Subject: Six-axis desk robot arm in the shape of a lamp

Hello,

We supply teaching kits to schools and to firms that build classroom equipment around them. We want a small six-axis robot arm that looks like a desk lamp, with a shade for a head but no bulb. Pupils of about 12 and up will build it, program it to look about and nod, and pose it by hand with the motors off while the program reads the pose. We expect to sell 400 a year and can pay up to €300 a kit, including your first year's tooling.

It has to carry the computer that our lessons use, a Raspberry Pi 3 B: 85 x 56 mm, M2.5 holes at 58 x 49 mm, 40-pin header. Its USB and network sockets must stay within reach. The matching camera board (25 x 24 mm, holes at 21 x 12.5 mm, 15-way ribbon) looks out at the front. Pupils should be able to aim it by hand at least 30° above and below the horizon, and it must stay there.

Desks are crowded, so the base should fit a 170 mm square. The arm should turn at least 120° to either side and reach at least 220 mm from its shoulder to the mouth of the shade. It should hold 20 g at the mouth and stand free on the desk in every pose. Without its adapter it should weigh no more than 300 g.

Power comes from one plug-in adapter of 60 W at most, with no mains voltage in the kit. Rooms reach 30 °C.

Things will get broken. Pupils must be able to take the arm apart and rebuild it without glue or soldering, and a school technician should be able to replace a broken structural piece without ordering from us.

Kind regards,
Purchasing, teaching kits

## Design

## What the lamp has to lift

The hard case is the arm stretched level with 20 g at the shade's mouth. Posing by hand rules out brakes and self-locking gears, and every joint has to report its angle. The 300 g limit covers six drives, a computer of about 42 g and a base heavy enough not to tip, so the drives come first.

## Choosing the drive and the layout

| Choice | Option | At the brief's limits | Result |
|---|---|---|---|
| Drive | Smart servo, 16.7 g, 0.39 N m stall | six weigh 100 g; reports its angle; one three-wire chain | chosen |
| | Smart servo of the 55 g class | six weigh 330 g, over the limit alone | out |
| | Plain hobby servo | no angle readout; 6 x 3 = 18 wires to the base | out |
| Fourth axis | Servo across the arm, wrist carried on its flanks | elbow to wrist √(45² + 48²) = 66 mm | chosen |
| | Wrist in a U on the servo's back | 45 + 12 + 24 = 81 mm, so more torque at J2 and J3 | out |
| Brackets | Filament printing | no tools; a school can print a spare | chosen |
| | Injection moulding | seven tools at an assumed €3,000: 21,000 / 400 = €52.50 a kit | out |

The servo cases are the links, and thin brackets join them. The order is base turn (J1), shoulder (J2), elbow (J3), swivel along the forearm (J4), wrist (J5) and tool (J6). Laying J4 across also gives the lamp its crook.

Shoulder to elbow is 54 mm, elbow to wrist 66 mm, wrist to tool 54 mm and tool to mouth 76 mm: 250 mm in all.

## Torque at each joint

No lasting torque is published for the servo. I allow a third of stall, 0.13 N m. Masses leave out wires and rivets; each joint is taken in its own worst pose.

| Joint | Arm beyond it, at its centre | 20 g at | Torque needed |
|---|---|---|---|
| J2 | 0.112 kg at 112 mm | 250 mm | 0.17 N m |
| J3 | 0.091 kg at 79 mm | 196 mm | 0.11 N m |
| J4 | 0.072 kg at 78 mm | 178 mm | 0.09 N m |
| J5 | 0.051 kg at 55 mm | 130 mm | 0.05 N m |
| J6 | 0.030 kg at 27 mm | 76 mm | 0.02 N m |

For J2: (0.112 x 0.112 + 0.020 x 0.250) x 9.81 = 0.17 N m. That is under half of stall but above my lasting allowance, so a loaded full stretch must be brief. With the mouth drawn in to 140 mm from the base axis and J6 thrown out past it, J2 still needs (0.112 x 0.100 + 0.020 x 0.140) x 9.81 = 0.14 N m. J2 therefore needs a spring that pulls it toward upright, as desk lamps have: 0.08 N m from it at level leaves the servo 0.17 − 0.08 = 0.09 N m. With the upper arm upright it gives nothing and J2 carries the same 0.11 N m as J3, so lasting heat and hand posing must both be tried. The model below doesn't have this spring yet: its stiffness, its hooks on the long U and the upper arm, and a course clear of the shoulder's lead over J2's 215° have to be worked out, and the arm's release waits for them.

J1 lifts nothing on a level desk, but its plastic bushes take the shoulder's moment as tilt.

## Forks, horns and idle pivots

The servo has 4 mm rivet holes on a 6 mm grid, and two-piece snap rivets that grip 4 mm. So brackets are 2 mm thick, and pupils need neither glue nor nuts at the arm's joints. There are 67 short rivets.

J2, J3, J5 and J6 sit in forks. One cheek is riveted to the 3 mm thick horn; the other turns on a long rivet in the case's back. That takes side load off the horn. J1 and J4 hang on their horns alone, and will show the most play.

The long U between J1 and J2 is the hardest-worked bracket. At stall, the 20 x 2 mm strip between horn and cheek is twisted to 3 x 390 / (20 x 2²) = 15 MPa, about half of what solid PLA bears in shear when cool; warm prints have to be tried. I print it on edge so that the layers run round both bends.

## Keeping it on its feet

The computer stands behind the arm as ballast, with its USB and network sockets facing the rim. The disc is 170 mm across and its front rim lies 57 mm ahead of the base axis. A notch in that rim, 35 mm wide and 20 mm deep, keeps it out of the camera's view, so the disc would tip over the notch's corners, 55 mm ahead of the axis.

- Base: about 0.137 kg, 90 mm behind those corners, gives 12.3 kg mm.
- Arm at full stretch forward: 0.112 x (112 − 55) = 6.4 kg mm.
- With 20 g: another 0.020 x (250 − 55) = 3.9 kg mm, 10.3 in all. It stands when still. But the 2.0 left over is 0.02 N m, and J2 can brake with 0.39 − 0.17 = 0.22 N m beyond holding, so a sudden stop can lift the base: limits on the acceleration of J2 and the joints beyond it have to be worked out.

A 150 mm disc with its rim 37 mm ahead of the axis would tip under that load, at 9.5 against 12.7 kg mm. Grown evenly to fill the 170 mm square, it would barely balance, at about 11.6 against 11.3 kg mm, so all the extra is in front. Three rim holes also let the user screw the disc down, but pupils may not.

## Pieces and how they are made

| Piece | Count | Material | Process and what it asks |
|---|---|---|---|
| Disc | 1 | 3 mm plywood | laser-cut; rivet seats and countersinks milled from below |
| Cradle | 1 | PLA | printed flange down; supports under the camera arms |
| Camera holder | 1 | PLA | printed on its top edge |
| Long U, short U | 1 each | PLA | printed on edge |
| Horn plate, pivot plate | 3 each | PLA | printed flat, outer face down; supports under the raised end |
| Shade | 1 | PLA | printed mouth down, in thicker layers |
| Power board | 1 | FR4 | etched, placed and soldered before packing |

Printed holes come out too rough for a joint without play, so they are reamed: 4.0 mm for rivets, 4.1 mm for idle pivots and 3.95 mm for the camera's friction joint.

Bought parts are the servos, rivets, leads, computer, camera, ribbon, adapter, memory card, connectors and small hardware.

## Power and leads

Six stalled servos take 6 x 1.1 = 6.6 A and the computer 1.2 A, so I take a 7.5 V, 8 A adapter: 60 W. The servo plugs bear 2 A, so a resettable 2 A fuse guards that branch and lets starting peaks through. Holding 20 g at full stretch takes about (0.17 + 0.11 + 0.05 + 0.02) / 0.39 x 1.1 = 1.0 A without the spring. The computer has its own 5 V branch.

The servos bear 8.4 V. A 12 V adapter fits the same jack and could make a servo hot enough to burn a pupil, so the power board has a cut-off behind the jack, ahead of both branches. It connects them only below 8.1 V, give or take 0.1 V. The right adapter, allowed 5% over, gives 7.9 V and gets through. The model has only the board's sockets so far; these circuits must still be laid out.

Six three-wire leads run from the power board to J1 and on from servo to servo, in open loops. A hook on the long U keeps the shoulder's lead away from the edge on which that joint closes. The camera ribbon passes under J1, between the ledges that carry the servo.

## Building and mending

1. Lock the computer's screws to the bare disc with tapped spacers; then fit computer and power board from above.
2. Rivet on the cradle, then the camera with its ribbon.
3. Plug both leads into the loose base servo, rivet the long U to its horn and lower it into the cradle.
4. Build up the arm servo by servo. The short U goes on J4's horn before it goes over J3, which hides those rivets.
5. Fit the shade, plug in the other leads and move each joint by hand.

To change a bracket, pull out its rivets.

## Check against the brief

| Target | Verdict |
|---|---|
| 170 mm square | met: 170 x 170 mm, sockets included, if the disc is cut no larger |
| 300 g | met by estimate: 270 g, leaving 30 g for the spring and the power board's circuits; to be weighed |
| Reach 220 mm | met: 250 mm |
| Turn 120° each way | met: 150° |
| Camera ±30°, stays put | range met: 38° down, 38.5° up; friction to be tested |
| Hold 20 g | met briefly; missed as a lasting load with the arm far out: 0.17 N m at full stretch against 0.13 N m |
| Stand free in every pose | met by estimate: 12.3 against 10.3 kg mm with 20 g at full stretch forward; sudden stops need the acceleration of J2 and the joints beyond it limited, then a test |
| Hand posing with readout | readout met, hand effort to be tested; the arm sinks when power goes, which stays open until the spring is in and a drop is tried |
| 60 W, no mains inside | met: 60 W |
| Computer and camera fit, sockets in reach | met: holes at 58 x 49 and 21 x 12.5 mm; sockets at most 20 mm in from the rim |
| Rooms at 30 °C | to be tested; servos cut out at 50 °C to spare the PLA |
| No glue or soldering | met; the power board comes soldered |
| Spares made at school | met for the prints, given a printer and reamers; the disc needs a laser or saw, then a drill, counterbore and countersink; a servo, whose case is part of the structure, has to be bought, but can come from a dealer instead of you |
| €300 a kit at 400 a year | not costed: parts and printing must be priced before release; served by printing without tools and by one servo type throughout |

Another weak spot: the arm's joints have no hard stops, only software limits, which do nothing while pupils pose it with the motors off. Stops that spare the leads must be added to the brackets.

design.py (build123d, millimetres) builds the pieces and their assembly, and ends with product, the parts list, where each made piece names the folder of its shop programs. Its other words: bodies: what moves as one, the first standing still; joins: how the copies of a body hold; joints: a tree, each at 0 in the pose drawn; holds_by: the pair that keeps a setting, or hand, or load; flexible: thin and springy; stops: copies that meet at the end of a range; cables: drawn only; order: each copy with the way it comes from, and how far; show: about six seconds of the product at work; bends: pressed aside as the other moves; yearly: how many are made in a year; spec: the ratings, loads, sizes and flows of such a product; drives: what moves each axis; tools: tool points with their payload. Part 1 of 2:

FILE: design.py
"""Six-axis desk arm with a lampshade: smart servos, printed brackets and two-piece rivets on a plywood disc."""
import math
from functools import cache

from build123d import *


# Pose, in degrees from the upright arm; a positive pitch leans back, away from the camera module
POSE = {"base": 7.5, "shoulder": 43.5, "elbow": 4, "swivel": -4, "wrist": -47, "tool": -23}
# Software limits of each servo; the controller also keeps out the combinations in which the arm meets itself, the base or the desk
LIMITS = {"base": (-150, 150), "shoulder": (-125, 90), "elbow": (-90, 90), "swivel": (-150, 150), "wrist": (-90, 90), "tool": (-90, 90)}

# Rivet system: 4 mm holes on a 6 mm grid, two layers of 2 mm to a rivet
GRID = 6
WALL = 2
RIVET_D = 4
RIVET_GRIP = 2 * WALL
RIVET_FLANGE_D, RIVET_HEAD_D, RIVET_HEAD_T = 5.6, 5.2, 0.8
RIVET_DIMPLE_D = 1.8
BARB_D, BARB_L, BARB_TIP_D = 4.8, 0.7, 3.7
BARB_ROOM_D, BARB_ROOM_L = 5, 1.2
STEM_D, SLIT_W, SLIT_L = 2.4, 1.6, 3.9
TOOTH_W, TOOTH_L, NIB_L, NIB_H = 3.7, 1.2, 0.8, 0.4
SEAT_D = RIVET_D  # reamed after printing, so that a riveted joint has no play
PIVOT_HOLE_D = RIVET_D + 0.1  # reamed, a running fit on the idle pivot
TIGHT_EYE_D = RIVET_D - 0.05  # reamed; the slit rivet is tight in it and keeps the camera module's tilt
FORK_PLAY = 0.1  # on each side of a servo that is pushed into a fork
LEAD_IN = 0.3
END_PLAY = 0.2
PINCH = 0.02

# Servo (XL-320): z is the output axis, x runs to the tail
SERVO_W, SERVO_NOSE, SERVO_TAIL = 24, 9, 27
SERVO_CORNER_R, SERVO_EDGE_R = 4, 1
SERVO_SEAMS, SEAM_W = (-10.2, 9.6), 0.3
EAR_ROW, EAR_ROOT, EAR_T = 24, 21, 3
FLANK_ROW = 18
BAY_X, BAY_FLOOR, BAY_END = 9, -9, 8.5
CASE_SCREW_D, CASE_SCREWS = 3.2, [(x, y) for x in (-5, 18) for y in (-8, 8)]
HORN_D, HORN_T = 18, 3
SHAFT_D, GEAR_D, GEAR_Z, GEAR_T, BUSH_PLAY = 6, 14, 7, 2.5, 0.05
HALF = SERVO_W / 2
FORK = HALF + FORK_PLAY
HORN_FACE = HALF + HORN_T

# Three-pin servo bus connector, 2 mm pitch (Molex Micro-Latch)
BUS_PITCH, BUS_PIN_D, BUS_PIN_L, BUS_TAIL = 2, 0.5, 4, 3
PLUG_W, PLUG_T, PLUG_L = 7.2, 3, 7.5
SOCKET_W, SOCKET_T, SOCKET_L, SOCKET_FLOOR = 8.4, 4.2, 6.5, 1
KEY_W, KEY_T = 1.2, 0.6
PLUG_RIM_W, PLUG_RIM_L = 8.2, 1
WIRE_D, WIRE_PITCH = 1.2, 1.4

# Printed brackets
STRIP_W = 20
STRIP_END, STRIP_CORNER_R = 4, 2.5
PLATE_PITCH = 30
JOGGLE_FROM, JOGGLE_TO, JOGGLE_R = 5.5, 19, 15
BOSS_D = 10  # spacer round the idle pivot
LONG_U_RISE, LONG_U_BEND_R = 24, 3
GUIDE_L, GUIDE_WALL, GUIDE_Z, GUIDE_H = 6, 1.1, 13.2, 5  # hook for the shoulder's lead, behind the servo's back
GUIDE_GAP = WIRE_D + 0.4
SHORT_U_RISE, SHORT_U_BEND_R = 6, 0.5
SHADE_NECK_D, SHADE_MOUTH_D, SHADE_L, SHADE_WALL = 40, 71, 48, 1
PIVOT_GRIP = WALL + HORN_T + WALL + END_PLAY

# Disc; the base axis stands at the origin
DISC_D, DISC_T, DISC_X = 170, 3, 28
NOTCH_W, NOTCH_L, NOTCH_R = 35, 20, 2  # in the front rim, which would otherwise stand in the camera's view
RIM_HOLE_D, RIM_HOLE_R, RIM_HOLE_ANGLES = 5, 76, (0, 124, -124)
DISC_RECESS_D, DISC_LAND = 6, RIVET_GRIP - WALL  # room for the barbs; the land is measured from the top face, whatever the sheet's thickness

# Cradle, measured from the top of the disc
FLANGE_D, FLANGE_HOLE_R, FLANGE_HOLES = 58, 24, 16
CRADLE_SEAT, CRADLE_H, CRADLE_BACK, CRADLE_CORNER_R = 4, 27, 23, 3
FLANGE_RIVETED = (3, 5, 12)  # the holes that take a rivet, counted from the back
CRADLE_ROOT_R, CRADLE_SHOULDER_R, LEDGE_W = 1.5, 10, 3
WINDOW_W, WINDOW_H, WINDOW_Z = 10, 8, 19
WIRE_GROOVE_W = 6  # inside the wall over each window: the plugged lead runs in it while the servo is lowered
ARM_FOOT, ARM_END_R, ARM_INNER = 4, 5.5, 15.5
ARM_JOGGLE, ARM_JOGGLE_R = (-10, -15.5), 3
ARM_WINDOW, ARM_WINDOW_R = [(-7.5, 9), (-7.5, 21.5), (-16, 16.5), (-16, 11)], 1
CAMERA_PIVOT_X, CAMERA_PIVOT_Z, CAMERA_TILT = -23, 15.5, 30
CAMERA_LIMITS = (-38, 38.5)  # above the horizon; at each end the holder's cheeks meet the joggle of the cradle's arms

# Camera module (Raspberry Pi camera, 25 x 24, holes at 21 x 12.5): z is the line of sight, the board's front is z = 0
CAMERA_W, CAMERA_H, CAMERA_T = 25, 24, 1
CAMERA_HOLE_D, LENS_Y = 2.2, -2.5
CAMERA_SCREWS, CAMERA_PINS = ([(x, y) for x in (-10.5, 10.5)] for y in (LENS_Y, 10))
CAMERA_HOLES = CAMERA_SCREWS + CAMERA_PINS
CAMERA_BACK_PARTS, CAMERA_PARTS_H = [(-4, 1, 3, 3), (3, 6, 3.2, 2.5), (4, -1, 3, 1.6), (-3, 8, 2, 1.2)], 1  # x, y, width, height
CAMERA_FRONT_PARTS = [(-7, 4, 1, 2), (-7, 7, 1, 2), (7, 7, 1.6, 0.8), (7, 5, 1.6, 0.8), (8, -9, 2, 1.2)]
CAMERA_SOCKET_W, CAMERA_SOCKET_H, CAMERA_SOCKET_T = 20.8, 5.5, 2.6
HOLDER_PIVOT_Y, HOLDER_PIVOT_Z = -3.5, -3
HOLDER_EAR_R, HOLDER_CHEEK_L, HOLDER_CHEEK_DEPTH, HOLDER_HOLE_D, HOLDER_RIM = 5, 26.5, 5, 2.4, 0.3
HOLDER_BOSS_D, HOLDER_BOSS_H, HOLDER_PIN_D = 4, CAMERA_PARTS_H + 0.5, 2  # the bosses keep the parts on the board's back off the plate
HOLDER_BEVEL = 2.5  # on the back of the cheeks, which clears the arms as the holder tilts up
CAMERA_SCREW_D, CAMERA_SCREW_L, CAMERA_NUT_AF, CAMERA_NUT_H, NUT_POCKET = 2, 6, 4, 1.6, 0.8
HOLDER_DRILL_ROOM = 1.7
HOLDER_BACK = CAMERA_T + HOLDER_BOSS_H + WALL

# Computer (Raspberry Pi 3 B, 85 x 56, holes at 58 x 49): x runs from the card's end to the USB sockets
PI_X, PI_Y = 37.5, 22
PI_L, PI_W, PI_T, PI_CORNER_R = 85, 56, 1.4, 3
PI_HOLE_D = 2.7
PI_HOLES = [(x, y) for x in (3.5, 61.5) for y in (3.5, 52.5)]
STANDOFFS_AT, NUT_AT = PI_HOLES[:2], PI_HOLES[3]  # the hole by the network socket stays empty
PI_SCREWS = [*STANDOFFS_AT, NUT_AT]
PI_SCREW_D, PI_SCREW_L, PI_SCREW_HEAD_D = 2.5, 14, 5.6
SPACER_L, WASHER_D, WASHER_T = 5, 6, 0.5  # the spacers are tapped: each locks its screw to the disc as a stud
NUT_AF, NUT_H, NUT_COLLAR = 5, 2, 0.75
PORT_FACE = PI_L + 2
NET_Y, NET_L, NET_W, NET_H = 10.25, 21, 16, 13.5
USB_Y, USB_L, USB_W, USB_H = (29, 47), 17, 13.4, 16
USB_MOUTH_Z = (4.4, 12.6)
HDMI_X, AUDIO_X, MICRO_USB_X = 32, 53.5, 10.6
AUDIO_W, AUDIO_H = 7, 6
PI_CHIPS = [(27, 31, 14, 1.2), (58, 34, 9, 1), (15, 12, 4, 1), (21, 13, 3, 2)]  # x, y, side, height
PI_SMALL_PARTS = [(x, y) for x in (51, 54, 57) for y in (19, 22, 25)] + [(60, 9), (60, 12), (41.5, 3), (41.5, 6), (24, 16), (27, 16)]
CSI_AT, DSI_AT, FFC_SOCKET_L, FFC_SOCKET_W, FFC_SOCKET_H, LATCH_T = (45, 11.5), (4, 28), 21, 3, 4.3, 1.2
HEADER_AT, HEADER_PITCH, HEADER_WAYS = (32.5, 52.5), 2.54, 20
HEADER_W, HEADER_BAR, HEADER_PIN, HEADER_H = 5, 2.5, 0.64, 8.5
CARD_L, CARD_W, CARD_T, CARD_OUT = 15, 11, 0.8, 2.5  # microSD

# Socket strip for the computer's header
PIN_SOCKET_P = 2.54  # pitch of the contacts and of the rows
PIN_SOCKET_N = 5  # contacts in a row
PIN_SOCKET_ROWS = 2  # rows
PIN_SOCKET_L = 12.7  # length of the strip
PIN_SOCKET_WIDE = 5  # width of the strip
PIN_SOCKET_HIGH = 8.5  # height above the board
PIN_SOCKET_SLOT = 0.9  # side of each square opening
PIN_SOCKET_DEEP = 6.5  # depth that a pin enters
PIN_SOCKET_TAIL = 3  # board pin below the strip
PIN_SOCKET_LEG = 0.6  # width of the board pin

# Socket for a 5.5 x 2.1 barrel plug, centre plus
DC_SOCKET_PIN = 2.0  # centre pin
DC_SOCKET_MOUTH = 6.4  # opening for the plug
DC_SOCKET_WIDE = 9  # body width
DC_SOCKET_HIGH = 11  # height of the front block
DC_SOCKET_BLOCK = 3.5  # length of the front block
DC_SOCKET_LEN = 14.5  # body length
DC_SOCKET_FRONT = 13.7  # from the origin to the front face
DC_SOCKET_AXIS = 6.5  # the plug's axis above the board
DC_SOCKET_DEEP = 9.5  # depth that the plug enters
DC_SOCKET_SLEEVE = 6  # from the origin forward to the sleeve's terminal
DC_SOCKET_SIDE = [4.7, 3]  # the switch's terminal: sideways, forward
DC_SOCKET_TAB = [2.4, 0.4, 3.5]  # terminals: width, thickness, length below the board

# Supply: the mains adapter, the lasting current of the servo bus, and the rail of the computer with its camera module
SUPPLY_V, ADAPTER_A, BUS_A = 7.5, 8, 2
COMPUTER_V, COMPUTER_A = 5, 1.5

# Power board, in the computer's x and y
POWER_L, POWER_Y0, POWER_T, POWER_CORNER_R = 23.5, 21, 1.6, 1.5
POWER_LEG_W, POWER_LEG_CHAMFER = 17.5, 5  # a leg reaches the second standoff, so that the jack lies between two screws
POWER_STRIP_AT, STRIP_HOLE_D = (HEADER_AT[0] - (HEADER_WAYS - PIN_SOCKET_N) * HEADER_PITCH / 2, HEADER_AT[1]), 1
STANDOFF_L, STANDOFF_AF = HEADER_BAR + PIN_SOCKET_HIGH, 5
BUS_SOCKET_AT, BUS_HOLE_D = (6.5, 39), 0.8
JACK_AT, JACK_SLOT = (13.2, 28), (3, 1)
JACK_TABS = [(0, 0, 90), (-DC_SOCKET_SLEEVE, 0, 90), (-DC_SOCKET_SIDE[1], -DC_SOCKET_SIDE[0], 0)]  # centre pin, sleeve, switch: x, y, angle

# Camera ribbon, 15 ways at 1 mm; its arch as stations of (middle, angle of the line across it in plan)
RIBBON_W, RIBBON_T, STIFFENER_T = 16, 0.3, 0.2
RIBBON_IN, RIBBON_STRAIGHT, RIBBON_Z, RIBBON_BEND_R = 4, 7.5, 5.6, 2
RIBBON_BACK, RIBBON_STEPS = 24, 80
RIBBON_ARCH = [((49, -21, 27), 0), ((49, -16, 35), 0), ((49, -9, 39), -2), ((48.5, -2, 39), -10), ((46.5, 2.5, 35), -24),
               ((43, 4, 28.5), -44), ((37.5, 2.5, 21), -65), ((33, 1, 13.5), -81), ((30, 0.2, 7.5), -88)]

UP = (Align.CENTER, Align.CENTER, Align.MIN)
DOWN = (Align.CENTER, Align.CENTER, Align.MAX)
ROW = [-GRID, 0, GRID]
HORN_HOLES = [(GRID, 0), (0, GRID), (-GRID, 0), (0, -GRID)]
FLANK_HOLES = [(x, z) for x in (0, FLANK_ROW) for z in (-GRID, GRID)]
FLANGE_RIVETS = [(FLANGE_HOLE_R * math.cos(math.tau * k / FLANGE_HOLES), FLANGE_HOLE_R * math.sin(math.tau * k / FLANGE_HOLES)) for k in FLANGE_RIVETED]
NEAR, FAR = -1, 1


def facing(origin, z_dir, x_dir=(0, 0, 1)):
    return Plane(origin=origin, x_dir=x_dir, z_dir=z_dir).location


def point(frame, *xyz):
    return (frame * Pos(*xyz)).position


def way(frame, *xyz):
    return point(frame, *xyz) - frame.position


# Link frames: each stands on its joint, with z along the link and the horn of a pitch joint toward -y
BASE = Location()
CRADLE = Pos(0, 0, DISC_T)
TURRET = CRADLE * Pos(0, 0, CRADLE_SEAT + HALF + HORN_FACE) * Rot(0, 0, POSE["base"])
UPPER = TURRET * Pos(0, 0, LONG_U_RISE) * Rot(0, POSE["shoulder"], 0)
FORE = UPPER * Pos(0, 0, EAR_ROW + PLATE_PITCH) * Rot(0, POSE["elbow"], 0)
CROOK = FORE * Pos(0, 0, EAR_ROW + SHORT_U_RISE + HORN_FACE) * Rot(0, 0, POSE["swivel"]) * Rot(0, -90, 0)
NECK = CROOK * Pos(0, 0, FLANK_ROW + PLATE_PITCH) * Rot(0, POSE["wrist"], 0)
HEAD = NECK * Pos(0, 0, EAR_ROW + PLATE_PITCH) * Rot(0, POSE["tool"], 0)
FRAMES = {"base": BASE, "turret": TURRET, "upper arm": UPPER, "forearm": FORE, "crook": CROOK, "neck": NECK, "head": HEAD}

PI = Pos(PI_X, PI_Y, DISC_T + SPACER_L) * Rot(0, 0, -90)
POWER = PI * Pos(0, 0, PI_T + STANDOFF_L)
CAMERA = CRADLE * Pos(CAMERA_PIVOT_X, 0, CAMERA_PIVOT_Z) * Rot(0, CAMERA_TILT - 90, 0) * Rot(0, 0, -90) * Pos(0, -HOLDER_PIVOT_Y, -HOLDER_PIVOT_Z)

# Rivet holes of the brackets, each in its piece's coordinates, on the face that the rivet enters
FLANGE_SEATS = [Pos(x, y, WALL) for x, y in FLANGE_RIVETS]
CRADLE_SEATS = {s: [facing((x, s * (HALF + WALL), CRADLE_SEAT + HALF + z), (0, s, 0)) for x, z in FLANK_HOLES] for s in (NEAR, FAR)}
CRADLE_EYES = {s: facing((CAMERA_PIVOT_X, s * (ARM_INNER + WALL), CAMERA_PIVOT_Z), (0, s, 0)) for s in (NEAR, FAR)}
HOLDER_EYES = [facing((s * (ARM_INNER - END_PLAY), HOLDER_PIVOT_Y, HOLDER_PIVOT_Z), (s, 0, 0)) for s in (-1, 1)]
LONG_U_SEATS = [Pos(x, y, WALL) for x, y in HORN_HOLES] + [facing((x, -HORN_FACE - WALL, LONG_U_RISE + z), (0, NEAR, 0)) for x, z in HORN_HOLES]
LONG_U_PIVOT = facing((0, HORN_FACE + WALL, LONG_U_RISE), (0, FAR, 0))
PLATE_ROOT_SEATS = [Pos(0, y, WALL) for y in ROW]
PLATE_HORN_SEATS = [Pos(PLATE_PITCH + x, y, HORN_T + WALL) for x, y in HORN_HOLES]
PLATE_PIVOT = Pos(PLATE_PITCH, 0, HORN_T + WALL)
CLIP_SEATS = [facing((x, s * (HALF + WALL), 0), (0, s, 0)) for s in (NEAR, FAR) for x in ROW]
SHORT_U_SEATS = [Pos(x, y, SHORT_U_RISE - WALL) * Rot(180, 0, 0) for x, y in HORN_HOLES]


# ---------------------------------------------------------------- made pieces

def rivet_holes(places, d=SEAT_D):
    """Cutter for holes through one wall, with a lead-in; each place lies on the face that the rivet enters."""
    with BuildPart(mode=Mode.PRIVATE) as cutter:
        with Locations(*places):
            Cylinder(d / 2, WALL, align=DOWN)
            Cone(d / 2, d / 2 + LEAD_IN, LEAD_IN, align=DOWN)
    return cutter.part


def bent_strip(corners, radius):
    """Section of a wall that lies to the left of a line with rounded corners."""
    with BuildSketch(mode=Mode.PRIVATE) as section:
        with BuildLine():
            FilletPolyline(*corners, radius=radius)
            offset(amount=WALL, side=Side.LEFT)
        make_face()
    return section.sketch


RIM_HOLES = [(RIM_HOLE_R * math.cos(math.radians(a)), RIM_HOLE_R * math.sin(math.radians(a))) for a in RIM_HOLE_ANGLES]
DISC_RIVETS = [(x - DISC_X, y) for x, y in FLANGE_RIVETS]
DISC_SCREWS = [(PI_X + y - DISC_X, PI_Y - x) for x, y in PI_SCREWS]


def make_disc():
    with BuildPart() as disc:
        with BuildSketch():
            Circle(DISC_D / 2)
            with Locations(*RIM_HOLES):
                Circle(RIM_HOLE_D / 2, mode=Mode.SUBTRACT)
            with Locations((-DISC_D / 2, 0)):
                Rectangle(2 * NOTCH_L, NOTCH_W, mode=Mode.SUBTRACT)
        extrude(amount=DISC_T)
        fillet(disc.edges().filter_by(Axis.Z).sort_by(Axis.X)[:4], NOTCH_R)  # the notch's corners
        with Locations(*[Pos(x, y) * Rot(180, 0, 0) for x, y in DISC_RIVETS]):
            CounterBoreHole(SEAT_D / 2, DISC_RECESS_D / 2, DISC_T - DISC_LAND)
        with Locations(*[Pos(x, y) * Rot(180, 0, 0) for x, y in DISC_SCREWS]):
            CounterSinkHole(PI_HOLE_D / 2, PI_SCREW_HEAD_D / 2, counter_sink_angle=90)
    return disc.part


def make_cradle():
    arm_tip = CAMERA_PIVOT_X - ARM_END_R - 1
    with BuildPart() as cradle:
        with BuildSketch(Plane.XZ) as side:
            with BuildLine():
                Polyline((-SERVO_NOSE, 0), (CRADLE_BACK, 0), (CRADLE_BACK, CRADLE_H), (-SERVO_NOSE, CRADLE_H), close=True)
            make_face()
            fillet(side.vertices().group_by(Axis.X)[-1].sort_by(Axis.Y)[-1], CRADLE_CORNER_R)
            for reach, z in ((1, CRADLE_H), (-1, ARM_FOOT)):  # the arm's edges run from the wall onto its round end
                dx, dz = -SERVO_NOSE - CAMERA_PIVOT_X, z - CAMERA_PIVOT_Z
                touch = math.atan2(dz, dx) + reach * math.acos(ARM_END_R / math.hypot(dx, dz))
                corners = [(CAMERA_PIVOT_X, CAMERA_PIVOT_Z), (-SERVO_NOSE, CAMERA_PIVOT_Z), (-SERVO_NOSE, z),
                           (CAMERA_PIVOT_X + ARM_END_R * math.cos(touch), CAMERA_PIVOT_Z + ARM_END_R * math.sin(touch))]
                Polygon(*corners[::reach], align=None)
            with Locations((CAMERA_PIVOT_X, CAMERA_PIVOT_Z)):
                Circle(ARM_END_R)
            fillet(side.vertices().group_by(Axis.Y)[-1].sort_by(Axis.X)[0], CRADLE_SHOULDER_R)
            with Locations((BAY_X, WINDOW_Z)):
                RectangleRounded(WINDOW_W, WINDOW_H, 0.5, mode=Mode.SUBTRACT)
            with BuildLine():
                FilletPolyline(*ARM_WINDOW, radius=ARM_WINDOW_R, close=True)
            make_face(mode=Mode.SUBTRACT)
        extrude(amount=FLANGE_D / 2)
        plan = bent_strip([(CRADLE_BACK + 1, -HALF), (ARM_JOGGLE[0], -HALF), (ARM_JOGGLE[1], -ARM_INNER), (arm_tip, -ARM_INNER)], ARM_JOGGLE_R)
        extrude(plan, amount=CRADLE_H, dir=(0, 0, 1), mode=Mode.INTERSECT)
        with Locations((-SERVO_NOSE, -FORK, CRADLE_SEAT)):  # play for the servo
            Box(SERVO_NOSE + CRADLE_BACK, FORK_PLAY, CRADLE_H, align=Align.MIN, mode=Mode.SUBTRACT)
        with Locations((BAY_X, -HALF, WINDOW_Z)):
            Box(WIRE_GROOVE_W, WIRE_D, CRADLE_H, align=(Align.CENTER, Align.MAX, Align.MIN), mode=Mode.SUBTRACT)
        with Locations((FLANK_ROW / 2, -HALF, 0)):  # ledge that the servo stands on
            Box(FLANK_ROW, LEDGE_W, CRADLE_SEAT, align=(Align.CENTER, Align.MIN, Align.MIN))
        with BuildSketch(Plane.YZ.offset(-SERVO_NOSE)):
            with Locations((-HALF - WALL, 0)):  # fillet at the wall's root
                Rectangle(CRADLE_ROOT_R, WALL + CRADLE_ROOT_R, align=(Align.MAX, Align.MIN))
            with Locations((-HALF - WALL - CRADLE_ROOT_R, WALL + CRADLE_ROOT_R)):
                Circle(CRADLE_ROOT_R, mode=Mode.SUBTRACT)
        extrude(amount=SERVO_NOSE + CRADLE_BACK)
        with BuildSketch(Plane.YZ.offset(-SERVO_NOSE - 1)), Locations((-FORK, CRADLE_H)):  # leads the servo in
            RegularPolygon(2 * LEAD_IN, 4)
        extrude(amount=FLANGE_D, mode=Mode.SUBTRACT)
        add(rivet_holes(CRADLE_SEATS[NEAR]), mode=Mode.SUBTRACT)
        add(rivet_holes([CRADLE_EYES[NEAR]], TIGHT_EYE_D), mode=Mode.SUBTRACT)
        mirror(about=Plane.XZ)
        Cylinder(FLANGE_D / 2, WALL, align=UP)
        seats = [Pos(0, 0, WALL) * at for at in PolarLocations(FLANGE_HOLE_R, FLANGE_HOLES)]
        add(rivet_holes(seats), mode=Mode.SUBTRACT)
        with Locations(*seats):
            Cylinder(RIVET_FLANGE_D / 2, CRADLE_ROOT_R, align=UP, mode=Mode.SUBTRACT)
    return cradle.part


def make_camera_holder():
    inner, outer, top = ARM_INNER - WALL, ARM_INNER - END_PLAY, CAMERA_H / 2 + HOLDER_RIM
    bottom = CAMERA_SOCKET_H + 0.5 - CAMERA_H / 2
    with BuildPart() as holder:
        with BuildSketch(Plane.YZ.offset(inner)):
            with Locations((top, 0)):
                Rectangle(HOLDER_CHEEK_L, HOLDER_CHEEK_DEPTH, align=Align.MAX)
            with Locations((HOLDER_PIVOT_Y, HOLDER_PIVOT_Z)):
                Circle(HOLDER_EAR_R)
        extrude(amount=outer - inner)
        chamfer(holder.edges().group_by(Axis.X)[-1], LEAD_IN)  # leads it in between the arms
        with BuildSketch(Plane.XZ.offset(-top)):
            Polygon((inner, -HOLDER_CHEEK_DEPTH), (outer, -HOLDER_CHEEK_DEPTH), (outer, HOLDER_BEVEL - HOLDER_CHEEK_DEPTH), align=None)
        extrude(amount=top - HOLDER_PIVOT_Y - HOLDER_EAR_R, mode=Mode.SUBTRACT)
        mirror(about=Plane.YZ)
        with BuildSketch(Plane.XY.offset(-HOLDER_BACK)):
            with Locations((0, bottom)):
                Rectangle(2 * inner, top - bottom, align=(Align.CENTER, Align.MIN))
        extrude(amount=WALL)
        with Locations(*[(x, y, -CAMERA_T) for x, y in CAMERA_HOLES]):
            Cylinder(HOLDER_BOSS_D / 2, HOLDER_BOSS_H, align=DOWN)
        with Locations(*[(x, y, -CAMERA_T) for x, y in CAMERA_PINS]):
            Cylinder(HOLDER_PIN_D / 2, CAMERA_T + LEAD_IN, align=UP)
        chamfer(holder.edges().filter_by(GeomType.CIRCLE).filter_by(lambda edge: abs(edge.radius - HOLDER_PIN_D / 2) < 1e-6).group_by(Axis.Z)[-1], LEAD_IN)
        with Locations(*CAMERA_SCREWS):
            Hole(HOLDER_HOLE_D / 2)
        with BuildSketch(Plane.XY.offset(-HOLDER_BACK)), Locations(*CAMERA_SCREWS):  # keeps the nuts from turning
            RegularPolygon((CAMERA_NUT_AF + END_PLAY) / 2, 6, major_radius=False, rotation=30)
        extrude(amount=NUT_POCKET, mode=Mode.SUBTRACT)
        with Locations(*HOLDER_EYES), Locations((0, 0, inner - outer)):  # room for the barbs and for the drill's point
            Cylinder(BARB_ROOM_D / 2, BARB_L + END_PLAY, align=DOWN, mode=Mode.SUBTRACT)
            Cone(0, BARB_ROOM_D / 2, HOLDER_DRILL_ROOM, align=DOWN, mode=Mode.SUBTRACT)
        add(rivet_holes(HOLDER_EYES, TIGHT_EYE_D), mode=Mode.SUBTRACT)
    return holder.part


def make_long_u():
    top = LONG_U_RISE + STRIP_W / 2
    with BuildPart() as bracket:
        section = bent_strip([(HORN_FACE, top), (HORN_FACE, WALL), (-HORN_FACE, WALL), (-HORN_FACE, top)], LONG_U_BEND_R)
        extrude(Plane.YZ * section, amount=STRIP_W / 2, both=True)
        with BuildSketch(Plane.XZ):
            Rectangle(STRIP_W, LONG_U_RISE, align=(Align.CENTER, Align.MIN))
            with Locations((0, LONG_U_RISE)):
                Circle(STRIP_W / 2)
        extrude(amount=HORN_FACE + WALL, both=True, mode=Mode.INTERSECT)
        with Locations(facing((0, HORN_FACE, LONG_U_RISE), (0, -1, 0))):
            Cone(BOSS_D / 2, BOSS_D / 2 - 1, HORN_T - END_PLAY, align=UP)
            Cylinder(PIVOT_HOLE_D / 2, HORN_T, align=UP, mode=Mode.SUBTRACT)
        with Locations((0, HORN_FACE, GUIDE_Z)):  # the wires are laid in from above, and the servo's back shuts them in
            Box(GUIDE_L, GUIDE_GAP + GUIDE_WALL, GUIDE_H, align=(Align.CENTER, Align.MAX, Align.MIN))
            with Locations((0, 0, GUIDE_WALL)):
                Box(GUIDE_L, GUIDE_GAP, GUIDE_H - GUIDE_WALL, align=(Align.CENTER, Align.MAX, Align.MIN), mode=Mode.SUBTRACT)
        add(rivet_holes(LONG_U_SEATS), mode=Mode.SUBTRACT)
        add(rivet_holes([LONG_U_PIVOT], PIVOT_HOLE_D), mode=Mode.SUBTRACT)
    return bracket.part


def link_plate():
    """Joggled strip: its square end lies on a servo case at z = 0, its round end one horn's thickness further out."""
    tip = PLATE_PITCH + STRIP_W / 2
    with BuildPart(mode=Mode.PRIVATE) as plate:
        with BuildSketch() as outline:
            with Locations((-STRIP_END, 0)):
                Rectangle(STRIP_END + PLATE_PITCH, STRIP_W, align=(Align.MIN, Align.CENTER))
            fillet(outline.vertices().group_by(Axis.X)[0], STRIP_CORNER_R)
            with Locations((PLATE_PITCH, 0)):
                Circle(STRIP_W / 2)
        extrude(amount=HORN_T + WALL)
        section = bent_strip([(-STRIP_END - 1, 0), (JOGGLE_FROM, 0), (JOGGLE_TO, HORN_T), (tip + 1, HORN_T)], JOGGLE_R)
        extrude(Plane.XZ * section, amount=STRIP_W, both=True, mode=Mode.INTERSECT)
        add(rivet_holes(PLATE_ROOT_SEATS), mode=Mode.SUBTRACT)
    return plate.part


def make_horn_plate():
    with BuildPart() as plate:
        add(link_plate())
        add(rivet_holes(PLATE_HORN_SEATS), mode=Mode.SUBTRACT)
    return plate.part


def make_pivot_plate():
    with BuildPart() as plate:
        add(link_plate())
        with Locations((PLATE_PITCH, 0, HORN_T)):
            Cone(BOSS_D / 2 - 1, BOSS_D / 2, HORN_T - END_PLAY, align=DOWN)
            Cylinder(PIVOT_HOLE_D / 2, HORN_T, align=DOWN, mode=Mode.SUBTRACT)
        add(rivet_holes([PLATE_PIVOT], PIVOT_HOLE_D), mode=Mode.SUBTRACT)
    return plate.part


def tail_clip():
    """U that straddles a servo's tail, with the rows of rivets at z = 0."""
    floor = SHORT_U_RISE - WALL
    with BuildPart(mode=Mode.PRIVATE) as clip:
        section = bent_strip([(-FORK, -STRIP_END), (-FORK, floor), (FORK, floor), (FORK, -STRIP_END)], SHORT_U_BEND_R)
        extrude(Plane.YZ * section, amount=STRIP_W / 2, both=True)
        Box(STRIP_W, 2 * (HALF + WALL), 2 * SHORT_U_RISE, mode=Mode.INTERSECT)  # the legs keep the rivets' grip
        fillet(clip.edges().filter_by(Axis.Y).group_by(Axis.Z)[0], STRIP_CORNER_R)
        with BuildSketch(Plane.YZ), Locations((-FORK, -STRIP_END), (FORK, -STRIP_END)):  # leads the servo in
            RegularPolygon(2 * LEAD_IN, 4)
        extrude(amount=STRIP_W, both=True, mode=Mode.SUBTRACT)
        add(rivet_holes(CLIP_SEATS), mode=Mode.SUBTRACT)
    return clip.part


def make_short_u():
    with BuildPart() as bracket:
        add(tail_clip())
        add(rivet_holes(SHORT_U_SEATS), mode=Mode.SUBTRACT)
    return bracket.part


def make_shade():
    neck, mouth = SHORT_U_RISE - WALL, SHORT_U_RISE - WALL + SHADE_L
    flare = (SHADE_MOUTH_D - SHADE_NECK_D) / 2 / SHADE_L
    wall = SHADE_WALL * math.hypot(1, flare)
    with BuildPart() as shade:
        with BuildSketch(Plane.XZ):
            Polygon((0, neck), (SHADE_NECK_D / 2, neck), (SHADE_MOUTH_D / 2, mouth), (SHADE_MOUTH_D / 2 - wall, mouth),
                    (SHADE_NECK_D / 2 + flare * WALL - wall, neck + WALL), (0, neck + WALL), align=None)
        revolve(axis=Axis.Z)
        add(tail_clip())
    return shade.part


def make_power_board():
    with BuildPart() as board:
        with BuildSketch():
            with BuildLine():
                FilletPolyline((0, 0), (POWER_LEG_W - POWER_LEG_CHAMFER, 0), (POWER_LEG_W, POWER_LEG_CHAMFER), (POWER_LEG_W, POWER_Y0), (POWER_L, POWER_Y0),
                               (POWER_L, PI_W), (0, PI_W), radius=POWER_CORNER_R, close=True)
            make_face()
            with Locations(*STANDOFFS_AT):
                Circle(PI_HOLE_D / 2, mode=Mode.SUBTRACT)
            with Locations(POWER_STRIP_AT), GridLocations(HEADER_PITCH, HEADER_PITCH, PIN_SOCKET_N, 2):
                Circle(STRIP_HOLE_D / 2, mode=Mode.SUBTRACT)
            with Locations(BUS_SOCKET_AT), GridLocations(0, BUS_PITCH, 1, 3):
                Circle(BUS_HOLE_D / 2, mode=Mode.SUBTRACT)
            with Locations(JACK_AT), Locations(*[Pos(x, y) * Rot(0, 0, turn) for x, y, turn in JACK_TABS]):
                SlotOverall(*JACK_SLOT, mode=Mode.SUBTRACT)
        extrude(amount=POWER_T)
    return board.part


# ---------------------------------------------------------------- servo, rivets and plugs

BAYS = [Rot(0, 0, turn) * Pos(s * BAY_X, HALF - SOCKET_T / 2, BAY_FLOOR) for s, turn in ((1, 0), (-1, 180))]
LYING = facing((SOCKET_FLOOR / 2, 0, SOCKET_T / 2), (-1, 0, 0), (0, -1, 0))


def barb_holes(places):
    """Cutter for blind rivet holes in a moulding, wider behind the wall so that the barbs open."""
    with BuildPart(mode=Mode.PRIVATE) as cutter:
        with Locations(*places):
            Cylinder(RIVET_D / 2, WALL, align=DOWN)
            with Locations((0, 0, -WALL)):
                Cylinder(BARB_ROOM_D / 2, BARB_ROOM_L, align=DOWN)
    return cutter.part


def make_servo_case():
    length, middle = SERVO_NOSE + SERVO_TAIL, (SERVO_TAIL - SERVO_NOSE) / 2
    with BuildPart() as case:
        with BuildSketch(Plane.XY.offset(-HALF)), Locations((middle, 0)):
            RectangleRounded(length, SERVO_W, SERVO_CORNER_R)
        extrude(amount=SERVO_W)
        fillet(case.edges().group_by(Axis.Z)[0] + case.edges().group_by(Axis.Z)[-1], SERVO_EDGE_R)
        with BuildSketch(*[Plane.XY.offset(z) for z in SERVO_SEAMS]), Locations((middle, 0)):
            Rectangle(length + 1, SERVO_W + 1)
            RectangleRounded(length - 2 * SEAM_W, SERVO_W - 2 * SEAM_W, SERVO_CORNER_R - SEAM_W, mode=Mode.SUBTRACT)
        extrude(amount=SEAM_W, mode=Mode.SUBTRACT)
        with BuildSketch(Plane.XZ), Locations((SERVO_TAIL, 0)):  # gap between the ears
            RectangleRounded(2 * (SERVO_TAIL - EAR_ROOT), SERVO_W - 2 * EAR_T, 0.5)
        extrude(amount=SERVO_W, both=True, mode=Mode.SUBTRACT)
        with Locations(*BAYS):
            Box(SOCKET_W, SOCKET_T, BAY_END - BAY_FLOOR, align=UP, mode=Mode.SUBTRACT)
        ears = [facing((EAR_ROW, y, s * HALF), (0, 0, s), (1, 0, 0)) for y in ROW for s in (-1, 1)]
        back = [facing((0, y, -HALF), (0, 0, -1), (1, 0, 0)) for y in ROW]
        flanks = [facing((x, s * HALF, z), (0, s, 0)) for x in (0, FLANK_ROW) for z in ROW for s in (-1, 1)]
        add(barb_holes(ears + back + flanks), mode=Mode.SUBTRACT)
        with Locations(*[(x, y, -HALF) for x, y in CASE_SCREWS]):
            Cylinder(CASE_SCREW_D / 2, 0.8, align=UP, mode=Mode.SUBTRACT)
            Box(2, 0.5, 1.5, align=UP, mode=Mode.SUBTRACT)
            Box(0.5, 2, 1.5, align=UP, mode=Mode.SUBTRACT)
        with Locations((0, 0, GEAR_Z - BUSH_PLAY)):
            Cylinder(GEAR_D / 2 + BUSH_PLAY, GEAR_T + 2 * BUSH_PLAY, align=UP, mode=Mode.SUBTRACT)
            Cylinder(SHAFT_D / 2 + BUSH_PLAY, HALF, align=UP, mode=Mode.SUBTRACT)
    return case.part


def make_servo_horn():
    with BuildPart() as horn:
        with Locations((0, 0, HORN_FACE)):
            Cylinder(HORN_D / 2, HORN_T - END_PLAY, align=DOWN)
        chamfer(horn.edges().group_by(Axis.Z)[-1], LEAD_IN)
        with Locations((0, 0, GEAR_Z)):  # output shaft and the blank of its gear
            Cylinder(SHAFT_D / 2, HORN_FACE - GEAR_Z, align=UP)
            Cylinder(GEAR_D / 2, GEAR_T, align=UP)
        add(barb_holes([Pos(x, y, HORN_FACE) for x, y in HORN_HOLES]), mode=Mode.SUBTRACT)
        with Locations(Rot(0, 0, 135) * Pos(HORN_D / 2, 0, HORN_FACE)):  # index mark
            Box(1, 0.6, HORN_T, align=DOWN, mode=Mode.SUBTRACT)
        with Locations((0, 0, HORN_FACE)):  # recess of the horn screw
            Cylinder(2.4, 0.6, align=DOWN, mode=Mode.SUBTRACT)
            Box(2.6, 0.6, 1.6, align=DOWN, mode=Mode.SUBTRACT)
            Box(0.6, 2.6, 1.6, align=DOWN, mode=Mode.SUBTRACT)
    return horn.part


def plug_section():
    with BuildSketch(mode=Mode.PRIVATE) as section:
        Rectangle(PLUG_W, PLUG_T)
        with Locations((0, PLUG_T / 2)), GridLocations(2 * BUS_PITCH, 0, 2, 1):  # keys
            Rectangle(KEY_W, 2 * KEY_T)
    return section.sketch


def bus_shroud():
    with BuildPart(mode=Mode.PRIVATE) as shroud:
        Box(SOCKET_W, SOCKET_T, SOCKET_L, align=UP)
        extrude(Plane.XY.offset(SOCKET_FLOOR) * plug_section(), amount=SOCKET_L, dir=(0, 0, 1), mode=Mode.SUBTRACT)
        with Locations((0, 0, SOCKET_FLOOR)), GridLocations(BUS_PITCH, 0, 3, 1):
            Cylinder(BUS_PIN_D / 2, BUS_PIN_L, align=UP)
    return shroud.part


def make_servo_sockets():
    shroud = bus_shroud()
    with BuildPart() as sockets:
        with Locations(*BAYS):
            add(shroud)
    return sockets.part


def make_bus_socket():
    """Lies on the board with its mouth toward -x."""
    shroud = bus_shroud()
    with BuildPart() as socket:
        with Locations(LYING):
            add(shroud)
        with GridLocations(0, BUS_PITCH, 1, 3):
            Cylinder(BUS_PIN_D / 2, BUS_TAIL, align=DOWN)
    return socket.part


def make_plug():
    """The wires leave at z = 0, toward +z."""
    with BuildPart() as plug:
        extrude(plug_section(), amount=PLUG_L, dir=(0, 0, -1))
        Box(PLUG_RIM_W, PLUG_T, PLUG_RIM_L, align=DOWN)  # rim to pull it by
        with Locations((0, 0, -PLUG_L)), GridLocations(BUS_PITCH, 0, 3, 1):
            Cylinder(BUS_PIN_D / 2, BUS_PIN_L + 0.5, align=UP, mode=Mode.SUBTRACT)
    return plug.part


def make_rivet_sleeve(grip):
    """The flange bears at z = 0; the slit legs open their barbs behind the grip."""
    with BuildPart() as sleeve:
        with BuildSketch(Plane.XZ):
            Polygon((STEM_D / 2, -grip - BARB_L), (BARB_TIP_D / 2, -grip - BARB_L), (BARB_D / 2, -grip - 0.1), (BARB_D / 2, -grip), (RIVET_D / 2, -grip),
                    (RIVET_D / 2, 0), (RIVET_FLANGE_D / 2, 0), (RIVET_FLANGE_D / 2, RIVET_HEAD_T), (STEM_D / 2, RIVET_HEAD_T), align=None)
        revolve(axis=Axis.Z)
        with Locations((0, 0, -grip - BARB_L)):
            Box(SLIT_W - 2 * NIB_H, BARB_D, SLIT_L, align=UP, mode=Mode.SUBTRACT)
            Box(SLIT_W, BARB_D, TOOTH_L, align=UP, mode=Mode.SUBTRACT)
            with Locations((0, 0, SLIT_L)):
                Box(SLIT_W, BARB_D, SLIT_L - TOOTH_L - NIB_L, align=DOWN, mode=Mode.SUBTRACT)
    return sleeve.part


def make_rivet_stem(grip):
    """Pushed home, it keeps the sleeve's legs apart; its two teeth click past the nibs in the slit."""
    with BuildPart() as stem:
        with Locations((0, 0, RIVET_HEAD_T)):
            Cylinder(RIVET_HEAD_D / 2, RIVET_HEAD_T, align=UP)
            fillet(stem.edges().group_by(Axis.Z)[-1], 0.4)
            Cylinder(STEM_D / 2, RIVET_HEAD_T + grip + BARB_L, align=DOWN)
        with Locations((0, 0, 2 * RIVET_HEAD_T)):
            Cylinder(RIVET_DIMPLE_D / 2, RIVET_HEAD_T, align=DOWN, mode=Mode.SUBTRACT)
        with BuildSketch(Plane.YZ.offset(-SLIT_W / 2 + 0.1)), Locations((0, -grip - BARB_L)):
            Polygon((-STEM_D / 2 + 0.2, 0), (STEM_D / 2 - 0.2, 0), (TOOTH_W / 2, TOOTH_L), (-TOOTH_W / 2, TOOTH_L), align=None)
        extrude(amount=SLIT_W - 0.2)
    return stem.part


# ---------------------------------------------------------------- computer

NET_MOUTH, USB_MOUTH, PORT_DEPTH = (12.4, 10.5), (12.4, 5.6), 13
NET_PORT = facing((PORT_FACE, NET_Y, PI_T + NET_H / 2), (1, 0, 0), (0, 1, 0))
USB_PORTS = [facing((PORT_FACE, y, PI_T + z), (1, 0, 0), (0, 1, 0)) for y in USB_Y for z in USB_MOUTH_Z]
HDMI_PORT = facing((HDMI_X, -1.5, PI_T + 3.2), (0, -1, 0), (1, 0, 0))
MICRO_USB_PORT = facing((MICRO_USB_X, -1, PI_T + 1.4), (0, -1, 0), (1, 0, 0))
FFC_SOCKETS = [Pos(x, y, PI_T) for x, y in (CSI_AT, DSI_AT)]
FFC_SLOT = Pos(STIFFENER_T / 2, 0, FFC_SOCKET_H + LATCH_T)
CARD = Pos(CARD_L / 2 - CARD_OUT, PI_W / 2, -0.3)


def make_computer_board():
    with BuildPart() as board:
        with BuildSketch():
            RectangleRounded(PI_L, PI_W, PI_CORNER_R, align=Align.MIN)
            with Locations(*PI_HOLES):
                Circle(PI_HOLE_D / 2, mode=Mode.SUBTRACT)
        extrude(amount=PI_T)
    return board.part


def make_computer_shells():
    """Sheet-metal shells of the network, USB, HDMI and power sockets and of the card slot."""
    back = (Align.MAX, Align.CENTER, Align.MIN)
    with BuildPart() as shells:
        with Locations((PORT_FACE, NET_Y, PI_T)):
            Box(NET_L, NET_W, NET_H, align=back)
        with Locations(*[(PORT_FACE, y, PI_T) for y in USB_Y]):
            Box(USB_L, USB_W, USB_H, align=back)
            with Locations((0, 0, 1)):
                Box(0.4, USB_W + 1.4, USB_H - 0.5, align=back)
        with Locations((PORT_FACE - NET_L, NET_Y - NET_W / 2, PI_T)):  # the shell's foot stops short of its back
            Box(6, 0.5, 1.5, align=Align.MIN, mode=Mode.SUBTRACT)
        with BuildSketch(Plane.XZ.offset(NET_W / 2 - NET_Y)), Locations((PORT_FACE - NET_L, PI_T + NET_H)):  # laps of the folded shell
            Polygon((0, 0), (0, 1.5 - NET_H), (3.5, 1.5 - NET_H), (3.5, -2.5), (10.5, -2.5), (12.5, 0), align=None)
        extrude(amount=0.2)
        with Locations((AUDIO_X, 0.5, PI_T)):  # contact strap over the audio jack
            Box(AUDIO_W + 0.4, 4, AUDIO_H + 0.2, align=(Align.CENTER, Align.MIN, Align.MIN))
            Box(AUDIO_W, 4, AUDIO_H, align=(Align.CENTER, Align.MIN, Align.MIN), mode=Mode.SUBTRACT)
        with Locations(NET_PORT):
            Box(*NET_MOUTH, PORT_DEPTH, align=DOWN, mode=Mode.SUBTRACT)
        with Locations(*USB_PORTS):
            Box(*USB_MOUTH, PORT_DEPTH, align=DOWN, mode=Mode.SUBTRACT)
        with Locations(*[(PORT_FACE - 6, y, PI_T + USB_H) for y in USB_Y]), GridLocations(0, 6, 1, 2):  # spring fingers
            Box(6, 2, 0.3, align=DOWN, mode=Mode.SUBTRACT)
        with Locations(*[(PORT_FACE - USB_L + 3.5, y, PI_T + USB_H) for y in USB_Y]):  # window of the shell's catch
            Box(3, 2.5, 0.5, align=DOWN, mode=Mode.SUBTRACT)
        for port, wide, high, long in ((HDMI_PORT, 15, 6.4, 11.5), (MICRO_USB_PORT, 7.6, 2.8, 5.6)):
            with BuildSketch(Plane(port)) as section:
                Rectangle(wide, high)
                chamfer(section.vertices().group_by(Axis.Y)[0], high / 4)
            extrude(amount=-long)
            with BuildSketch(Plane(port)) as mouth:
                Rectangle(wide - 1, high - 1)
                chamfer(mouth.vertices().group_by(Axis.Y)[0], high / 4)
            extrude(amount=1 - long, mode=Mode.SUBTRACT)
        with Locations((1.5, PI_W / 2, 0)):
            Box(CARD_L - CARD_OUT, CARD_W + 1, 1.4, align=(Align.MIN, Align.CENTER, Align.MAX))
        with Locations(CARD):
            Box(CARD_L, CARD_W, CARD_T - PINCH, align=DOWN, mode=Mode.SUBTRACT)
    return shells.part


def make_computer_mouldings():
    """Chips, the header's bar, the audio jack, the ribbon sockets and the inserts of the shells."""
    with BuildPart() as parts:
        with Locations(NET_PORT):
            Box(*NET_MOUTH, PORT_DEPTH, align=DOWN)
            with Locations((0, 1.2, 0)):
                Box(11.7, 7, PORT_DEPTH - 1, align=DOWN, mode=Mode.SUBTRACT)
            with Locations((0, -3.4, 0)):
                Box(5, 2.6, PORT_DEPTH - 1, align=DOWN, mode=Mode.SUBTRACT)
        with Locations(*USB_PORTS), Locations((0, 0, -0.8)):
            Box(*USB_MOUTH, PORT_DEPTH - 0.8, align=DOWN)
            Box(USB_MOUTH[0] - 0.4, USB_MOUTH[1] - 0.6, 8.5, align=DOWN, mode=Mode.SUBTRACT)
            with Locations((0, 1, 0)):
                Box(11, 1.8, 8.5, align=DOWN)
        with Locations(HDMI_PORT), Locations((0, 0.3, -1)):
            Box(11, 1.4, 9.5, align=DOWN)
        with Locations((AUDIO_X, 0, PI_T)):
            Box(AUDIO_W, 12.5, AUDIO_H, align=(Align.CENTER, Align.MIN, Align.MIN))
        with Locations(facing((AUDIO_X, -2.5, PI_T + AUDIO_H / 2), (0, -1, 0))):
            Cylinder(2.9, 2.5, align=DOWN)
            Cylinder(1.8, 13, align=DOWN, mode=Mode.SUBTRACT)
        with Locations(*FFC_SOCKETS):
            Box(FFC_SOCKET_W, FFC_SOCKET_L, FFC_SOCKET_H, align=UP)
            with Locations(FFC_SLOT):
                Box(RIBBON_T + STIFFENER_T, RIBBON_W, RIBBON_IN, align=DOWN, mode=Mode.SUBTRACT)
        with Locations((*HEADER_AT, PI_T)):
            Box(HEADER_WAYS * HEADER_PITCH, HEADER_W, HEADER_BAR, align=UP)
        for x, y, side, high in PI_CHIPS:
            with Locations((x, y, PI_T)):
                Box(side, side, high, align=UP)
        with Locations(*[(x, y, PI_T) for x, y in PI_SMALL_PARTS]):
            Box(1.6, 0.8, 0.8, align=UP)
        with Locations((36, 30, 0)):  # memory
            Box(12, 12, 1, align=DOWN)
    return parts.part


def make_computer_latches():
    with BuildPart() as latches:
        with Locations(*FFC_SOCKETS), Locations(FFC_SLOT):
            Box(FFC_SOCKET_W + 0.6, FFC_SOCKET_L + 1.4, LATCH_T, align=DOWN)
            Box(RIBBON_T + STIFFENER_T - 2 * PINCH, RIBBON_W, LATCH_T, align=DOWN, mode=Mode.SUBTRACT)
    return latches.part


def make_computer_pins():
    with BuildPart() as pins:
        with BuildSketch(Plane.XY.offset(PI_T + HEADER_BAR)):
            with Locations(HEADER_AT), GridLocations(HEADER_PITCH, HEADER_PITCH, HEADER_WAYS, 2):
                Rectangle(HEADER_PIN, HEADER_PIN)
        extrude(amount=HEADER_H - HEADER_BAR)
    return pins.part


def make_memory_card():
    with BuildPart() as card:
        Box(CARD_L, CARD_W, CARD_T, align=DOWN)
        fillet(card.edges().filter_by(Axis.Z), 0.8)
    return card.part


# ---------------------------------------------------------------- parts on the power board

def make_pin_socket_strip():
    places = [(-k * PIN_SOCKET_P, (n - (PIN_SOCKET_N - 1) / 2) * PIN_SOCKET_P) for k in range(PIN_SOCKET_ROWS) for n in range(PIN_SOCKET_N)]
    with BuildPart() as strip:
        with Locations((-(PIN_SOCKET_ROWS - 1) * PIN_SOCKET_P / 2, 0, PIN_SOCKET_HIGH / 2)):
            Box(PIN_SOCKET_WIDE, PIN_SOCKET_L, PIN_SOCKET_HIGH)
        with BuildSketch(Plane.XY.offset(PIN_SOCKET_HIGH)):
            with Locations(*places):
                Rectangle(PIN_SOCKET_SLOT, PIN_SOCKET_SLOT)
        extrude(amount=-PIN_SOCKET_DEEP, mode=Mode.SUBTRACT)
        with BuildSketch(Plane.XY.offset(PIN_SOCKET_HIGH)):
            with Locations(*places):
                Rectangle(1.5 * PIN_SOCKET_SLOT, 1.5 * PIN_SOCKET_SLOT)
        extrude(amount=-0.3 * PIN_SOCKET_SLOT, taper=45, mode=Mode.SUBTRACT)  # leads the pin in
    return strip.part


def make_pin_socket_contacts():
    places = [(-k * PIN_SOCKET_P, (n - (PIN_SOCKET_N - 1) / 2) * PIN_SOCKET_P, 0) for k in range(PIN_SOCKET_ROWS) for n in range(PIN_SOCKET_N)]
    with BuildPart() as contacts:
        with Locations(*places):
            Box(0.25, PIN_SOCKET_LEG, PIN_SOCKET_TAIL, align=(Align.CENTER, Align.CENTER, Align.MAX))
    return contacts.part


def make_dc_socket_body():
    back = DC_SOCKET_LEN - DC_SOCKET_FRONT
    with BuildPart() as body:
        with Locations((0, DC_SOCKET_BLOCK / 2 - DC_SOCKET_FRONT, DC_SOCKET_HIGH / 2)):
            Box(DC_SOCKET_WIDE, DC_SOCKET_BLOCK, DC_SOCKET_HIGH)
        with Locations((0, back, DC_SOCKET_AXIS / 2)):
            Box(DC_SOCKET_WIDE, DC_SOCKET_LEN - 1, DC_SOCKET_AXIS, align=(Align.CENTER, Align.MAX, Align.CENTER))
        with Locations(Location((0, back, DC_SOCKET_AXIS), (90, 0, 0))):
            Cylinder(0.9 * (DC_SOCKET_HIGH - DC_SOCKET_AXIS), DC_SOCKET_LEN - 1, align=(Align.CENTER, Align.CENTER, Align.MIN))  # round back
        with Locations(Location((0, -DC_SOCKET_FRONT, DC_SOCKET_AXIS), (90, 0, 0))):
            Cylinder(DC_SOCKET_MOUTH / 2, DC_SOCKET_DEEP, align=(Align.CENTER, Align.CENTER, Align.MAX), mode=Mode.SUBTRACT)
        side, ahead = DC_SOCKET_SIDE
        with Locations((side, -ahead, 0)):
            Box(2 * DC_SOCKET_TAB[1], DC_SOCKET_TAB[0], 2 * DC_SOCKET_TAB[2], mode=Mode.SUBTRACT)  # room for the switch's terminal
    return body.part


def make_dc_socket_metal():
    wide, thick, long = DC_SOCKET_TAB
    side, ahead = DC_SOCKET_SIDE
    with BuildPart() as metal:
        with Locations(Location((0, DC_SOCKET_DEEP - DC_SOCKET_FRONT, DC_SOCKET_AXIS), (90, 0, 0))):
            Cylinder(DC_SOCKET_PIN / 2, DC_SOCKET_DEEP - 1, align=(Align.CENTER, Align.CENTER, Align.MIN))
            fillet(metal.edges().group_by(Axis.Y)[0], 0.3 * DC_SOCKET_PIN)
        with Locations((0, 0, -long / 2), (0, -DC_SOCKET_SLEEVE, -long / 2)):
            Box(wide, thick, long)
        with Locations((side, -ahead, 0)):
            Box(thick, wide, 2 * long)
    return metal.part


# ---------------------------------------------------------------- camera and ribbon

CAMERA_SLOT = Pos(0, -CAMERA_H / 2, -CAMERA_T - CAMERA_SOCKET_T / 2)
RIBBON_FOOT = PI * FFC_SOCKETS[0] * Pos(0, 0, FFC_SOCKET_H + LATCH_T - RIBBON_IN)

def make_camera_board():
    with BuildPart() as board:
        with BuildSketch():
            RectangleRounded(CAMERA_W, CAMERA_H, 0.5)
            with Locations(*CAMERA_HOLES):
                Circle(CAMERA_HOLE_D / 2, mode=Mode.SUBTRACT)
        extrude(amount=-CAMERA_T)
        with Locations((0, LENS_Y)):
            Box(8.5, 8.5, 2.8, align=UP)
            Cylinder(3.7, 4.2, align=UP)
            Cylinder(2.8, 5.2, align=UP)
        with Locations((0, LENS_Y, 4.7)):
            Cone(0.8, 1.5, 0.5, align=UP, mode=Mode.SUBTRACT)
        for x, y, wide, high in CAMERA_FRONT_PARTS:
            with Locations((x, y)):
                Box(wide, high, CAMERA_PARTS_H / 2, align=UP)
        for x, y, wide, high in CAMERA_BACK_PARTS:
            with Locations((x, y, -CAMERA_T)):
                Box(wide, high, CAMERA_PARTS_H, align=DOWN)
        with Locations(CAMERA_SLOT):
            Box(CAMERA_SOCKET_W, CAMERA_SOCKET_H, CAMERA_SOCKET_T, align=(Align.CENTER, Align.MIN, Align.CENTER))
            Box(RIBBON_W, RIBBON_IN, RIBBON_T - PINCH, align=(Align.CENTER, Align.MIN, Align.CENTER), mode=Mode.SUBTRACT)
    return board.part


def make_camera_flex():
    """The sensor's foil and its plug, above the lens."""
    with BuildPart() as foil:
        with BuildSketch():
            Polygon((-3, 1.75), (3, 1.75), (3, 6), (4, 6), (4, 10.5), (-4.5, 10.5), (-4.5, 6), (-3, 5), align=None)
        extrude(amount=1.2)
    return foil.part


@cache
def ribbon_course():
    """Middle, heading and half width of the ribbon at even steps: up from the computer, over in an arch, under the base servo and up into the camera."""
    foot, back = RIBBON_FOOT.position, Vector(RIBBON_BACK, 0, RIBBON_Z)
    end, down = point(CAMERA * CAMERA_SLOT, 0, RIBBON_IN, 0), way(CAMERA, 0, -1, 0)
    with BuildLine(mode=Mode.PRIVATE) as middle:
        rise = Line(foot, foot + (0, 0, RIBBON_STRAIGHT))
        Spline(rise @ 1, *(at for at, _ in RIBBON_ARCH), back, tangents=((0, 0, 1), (-1, 0, 0)))
        FilletPolyline(back, end + down * ((RIBBON_Z - end.Z) / down.Z), end, radius=RIBBON_BEND_R)
    path, turns = middle.wire(), [0, 0, *(turn for _, turn in RIBBON_ARCH), -90, -90]
    marks = [0, *(path.param_at_point(at) for at in (rise @ 1, *(at for at, _ in RIBBON_ARCH), back)), 1.001]
    course = []
    for along in (k / RIBBON_STEPS for k in range(RIBBON_STEPS + 1)):
        k = sum(mark <= along for mark in marks)
        turn = turns[k - 1] + (turns[k] - turns[k - 1]) * (along - marks[k - 1]) / (marks[k] - marks[k - 1])
        course.append((path @ along, path % along, Vector(RIBBON_W / 2, 0, 0).rotate(Axis.Z, turn)))
    return course


def make_ribbon():
    sections = [[at + across * i + heading.cross(across).normalized() * (j * RIBBON_T / 2) for i, j in ((-1, -1), (1, -1), (1, 1), (-1, 1))]
                for at, heading, across in ribbon_course()]
    rails = [Edge.make_spline(list(corners), parameters=list(range(RIBBON_STEPS + 1))) for corners in zip(*sections)]
    sides = [Face.make_surface_from_curves(a, b) for a, b in zip(rails, rails[1:] + rails[:1])]
    with BuildPart() as ribbon:
        add(Solid(Shell(sides + [Face(Wire.make_polygon(sections[k])) for k in (0, -1)])))
    return ribbon.part


def make_ribbon_stiffener():
    with BuildPart() as tab:
        with Locations((RIBBON_T / 2, 0, 0)):
            Box(STIFFENER_T, RIBBON_W, RIBBON_STRAIGHT, align=(Align.MIN, Align.CENTER, Align.MIN))
    return tab.part


# ---------------------------------------------------------------- screws, nuts and spacers

def make_pan_screw(d, length, head_d, head_h):
    with BuildPart() as screw:
        Cylinder(head_d / 2, head_h, align=UP)
        fillet(screw.edges().group_by(Axis.Z)[-1], 0.55 * head_h)
        Cylinder(d / 2, length, align=DOWN)
        with Locations((0, 0, head_h)):
            Box(d, d / 4, head_h / 2, align=DOWN, mode=Mode.SUBTRACT)
            Box(d / 4, d, head_h / 2, align=DOWN, mode=Mode.SUBTRACT)
    return screw.part


def make_countersunk_screw():
    with BuildPart() as screw:
        Cone(PI_SCREW_D / 2, PI_SCREW_HEAD_D / 2, (PI_SCREW_HEAD_D - PI_SCREW_D) / 2, align=DOWN)
        Cylinder(PI_SCREW_D / 2, PI_SCREW_L, align=DOWN)
        with BuildSketch():
            RegularPolygon(0.75, 6, major_radius=False)
        extrude(amount=-1.1, mode=Mode.SUBTRACT)
    return screw.part


def make_hexagon(d, flats, height):
    """A nut, a spacer or a standoff."""
    with BuildPart() as nut:
        with BuildSketch():
            RegularPolygon(flats / 2, 6, major_radius=False)
            Circle(d / 2, mode=Mode.SUBTRACT)
        extrude(amount=height)
    return nut.part


def make_lock_nut():
    with BuildPart() as nut:
        add(make_hexagon(PI_SCREW_D, NUT_AF, NUT_H))
        with Locations((0, 0, NUT_H)):
            Cone(2.35, 2, NUT_COLLAR, align=UP)
        Hole(PI_SCREW_D / 2)
    return nut.part


def make_washer():
    with BuildPart() as washer:
        Cylinder(WASHER_D / 2, WASHER_T, align=UP)
        Hole(PI_HOLE_D / 2)
    return washer.part


# ---------------------------------------------------------------- places

PITCH_SERVO = facing((0, 0, 0), (0, NEAR, 0))
SERVOS = [CRADLE * Pos(0, 0, CRADLE_SEAT + HALF), UPPER * PITCH_SERVO, FORE * PITCH_SERVO, CROOK * facing((0, 0, 0), (-1, 0, 0)), NECK * PITCH_SERVO, HEAD * PITCH_SERVO]
PLATE_ROOTS = [UPPER * Pos(0, 0, EAR_ROW), CROOK * Pos(0, 0, FLANK_ROW), NECK * Pos(0, 0, EAR_ROW)]
HORN_PLATES, PIVOT_PLATES = ([root * facing((0, side * HALF, 0), (0, side, 0)) for root in PLATE_ROOTS] for side in (NEAR, FAR))
SHORT_U, SHADE = FORE * Pos(0, 0, EAR_ROW), HEAD * Pos(0, 0, EAR_ROW)
PLATE_HORNS = [plate * Pos(PLATE_PITCH, 0, -HALF) for plate in HORN_PLATES]
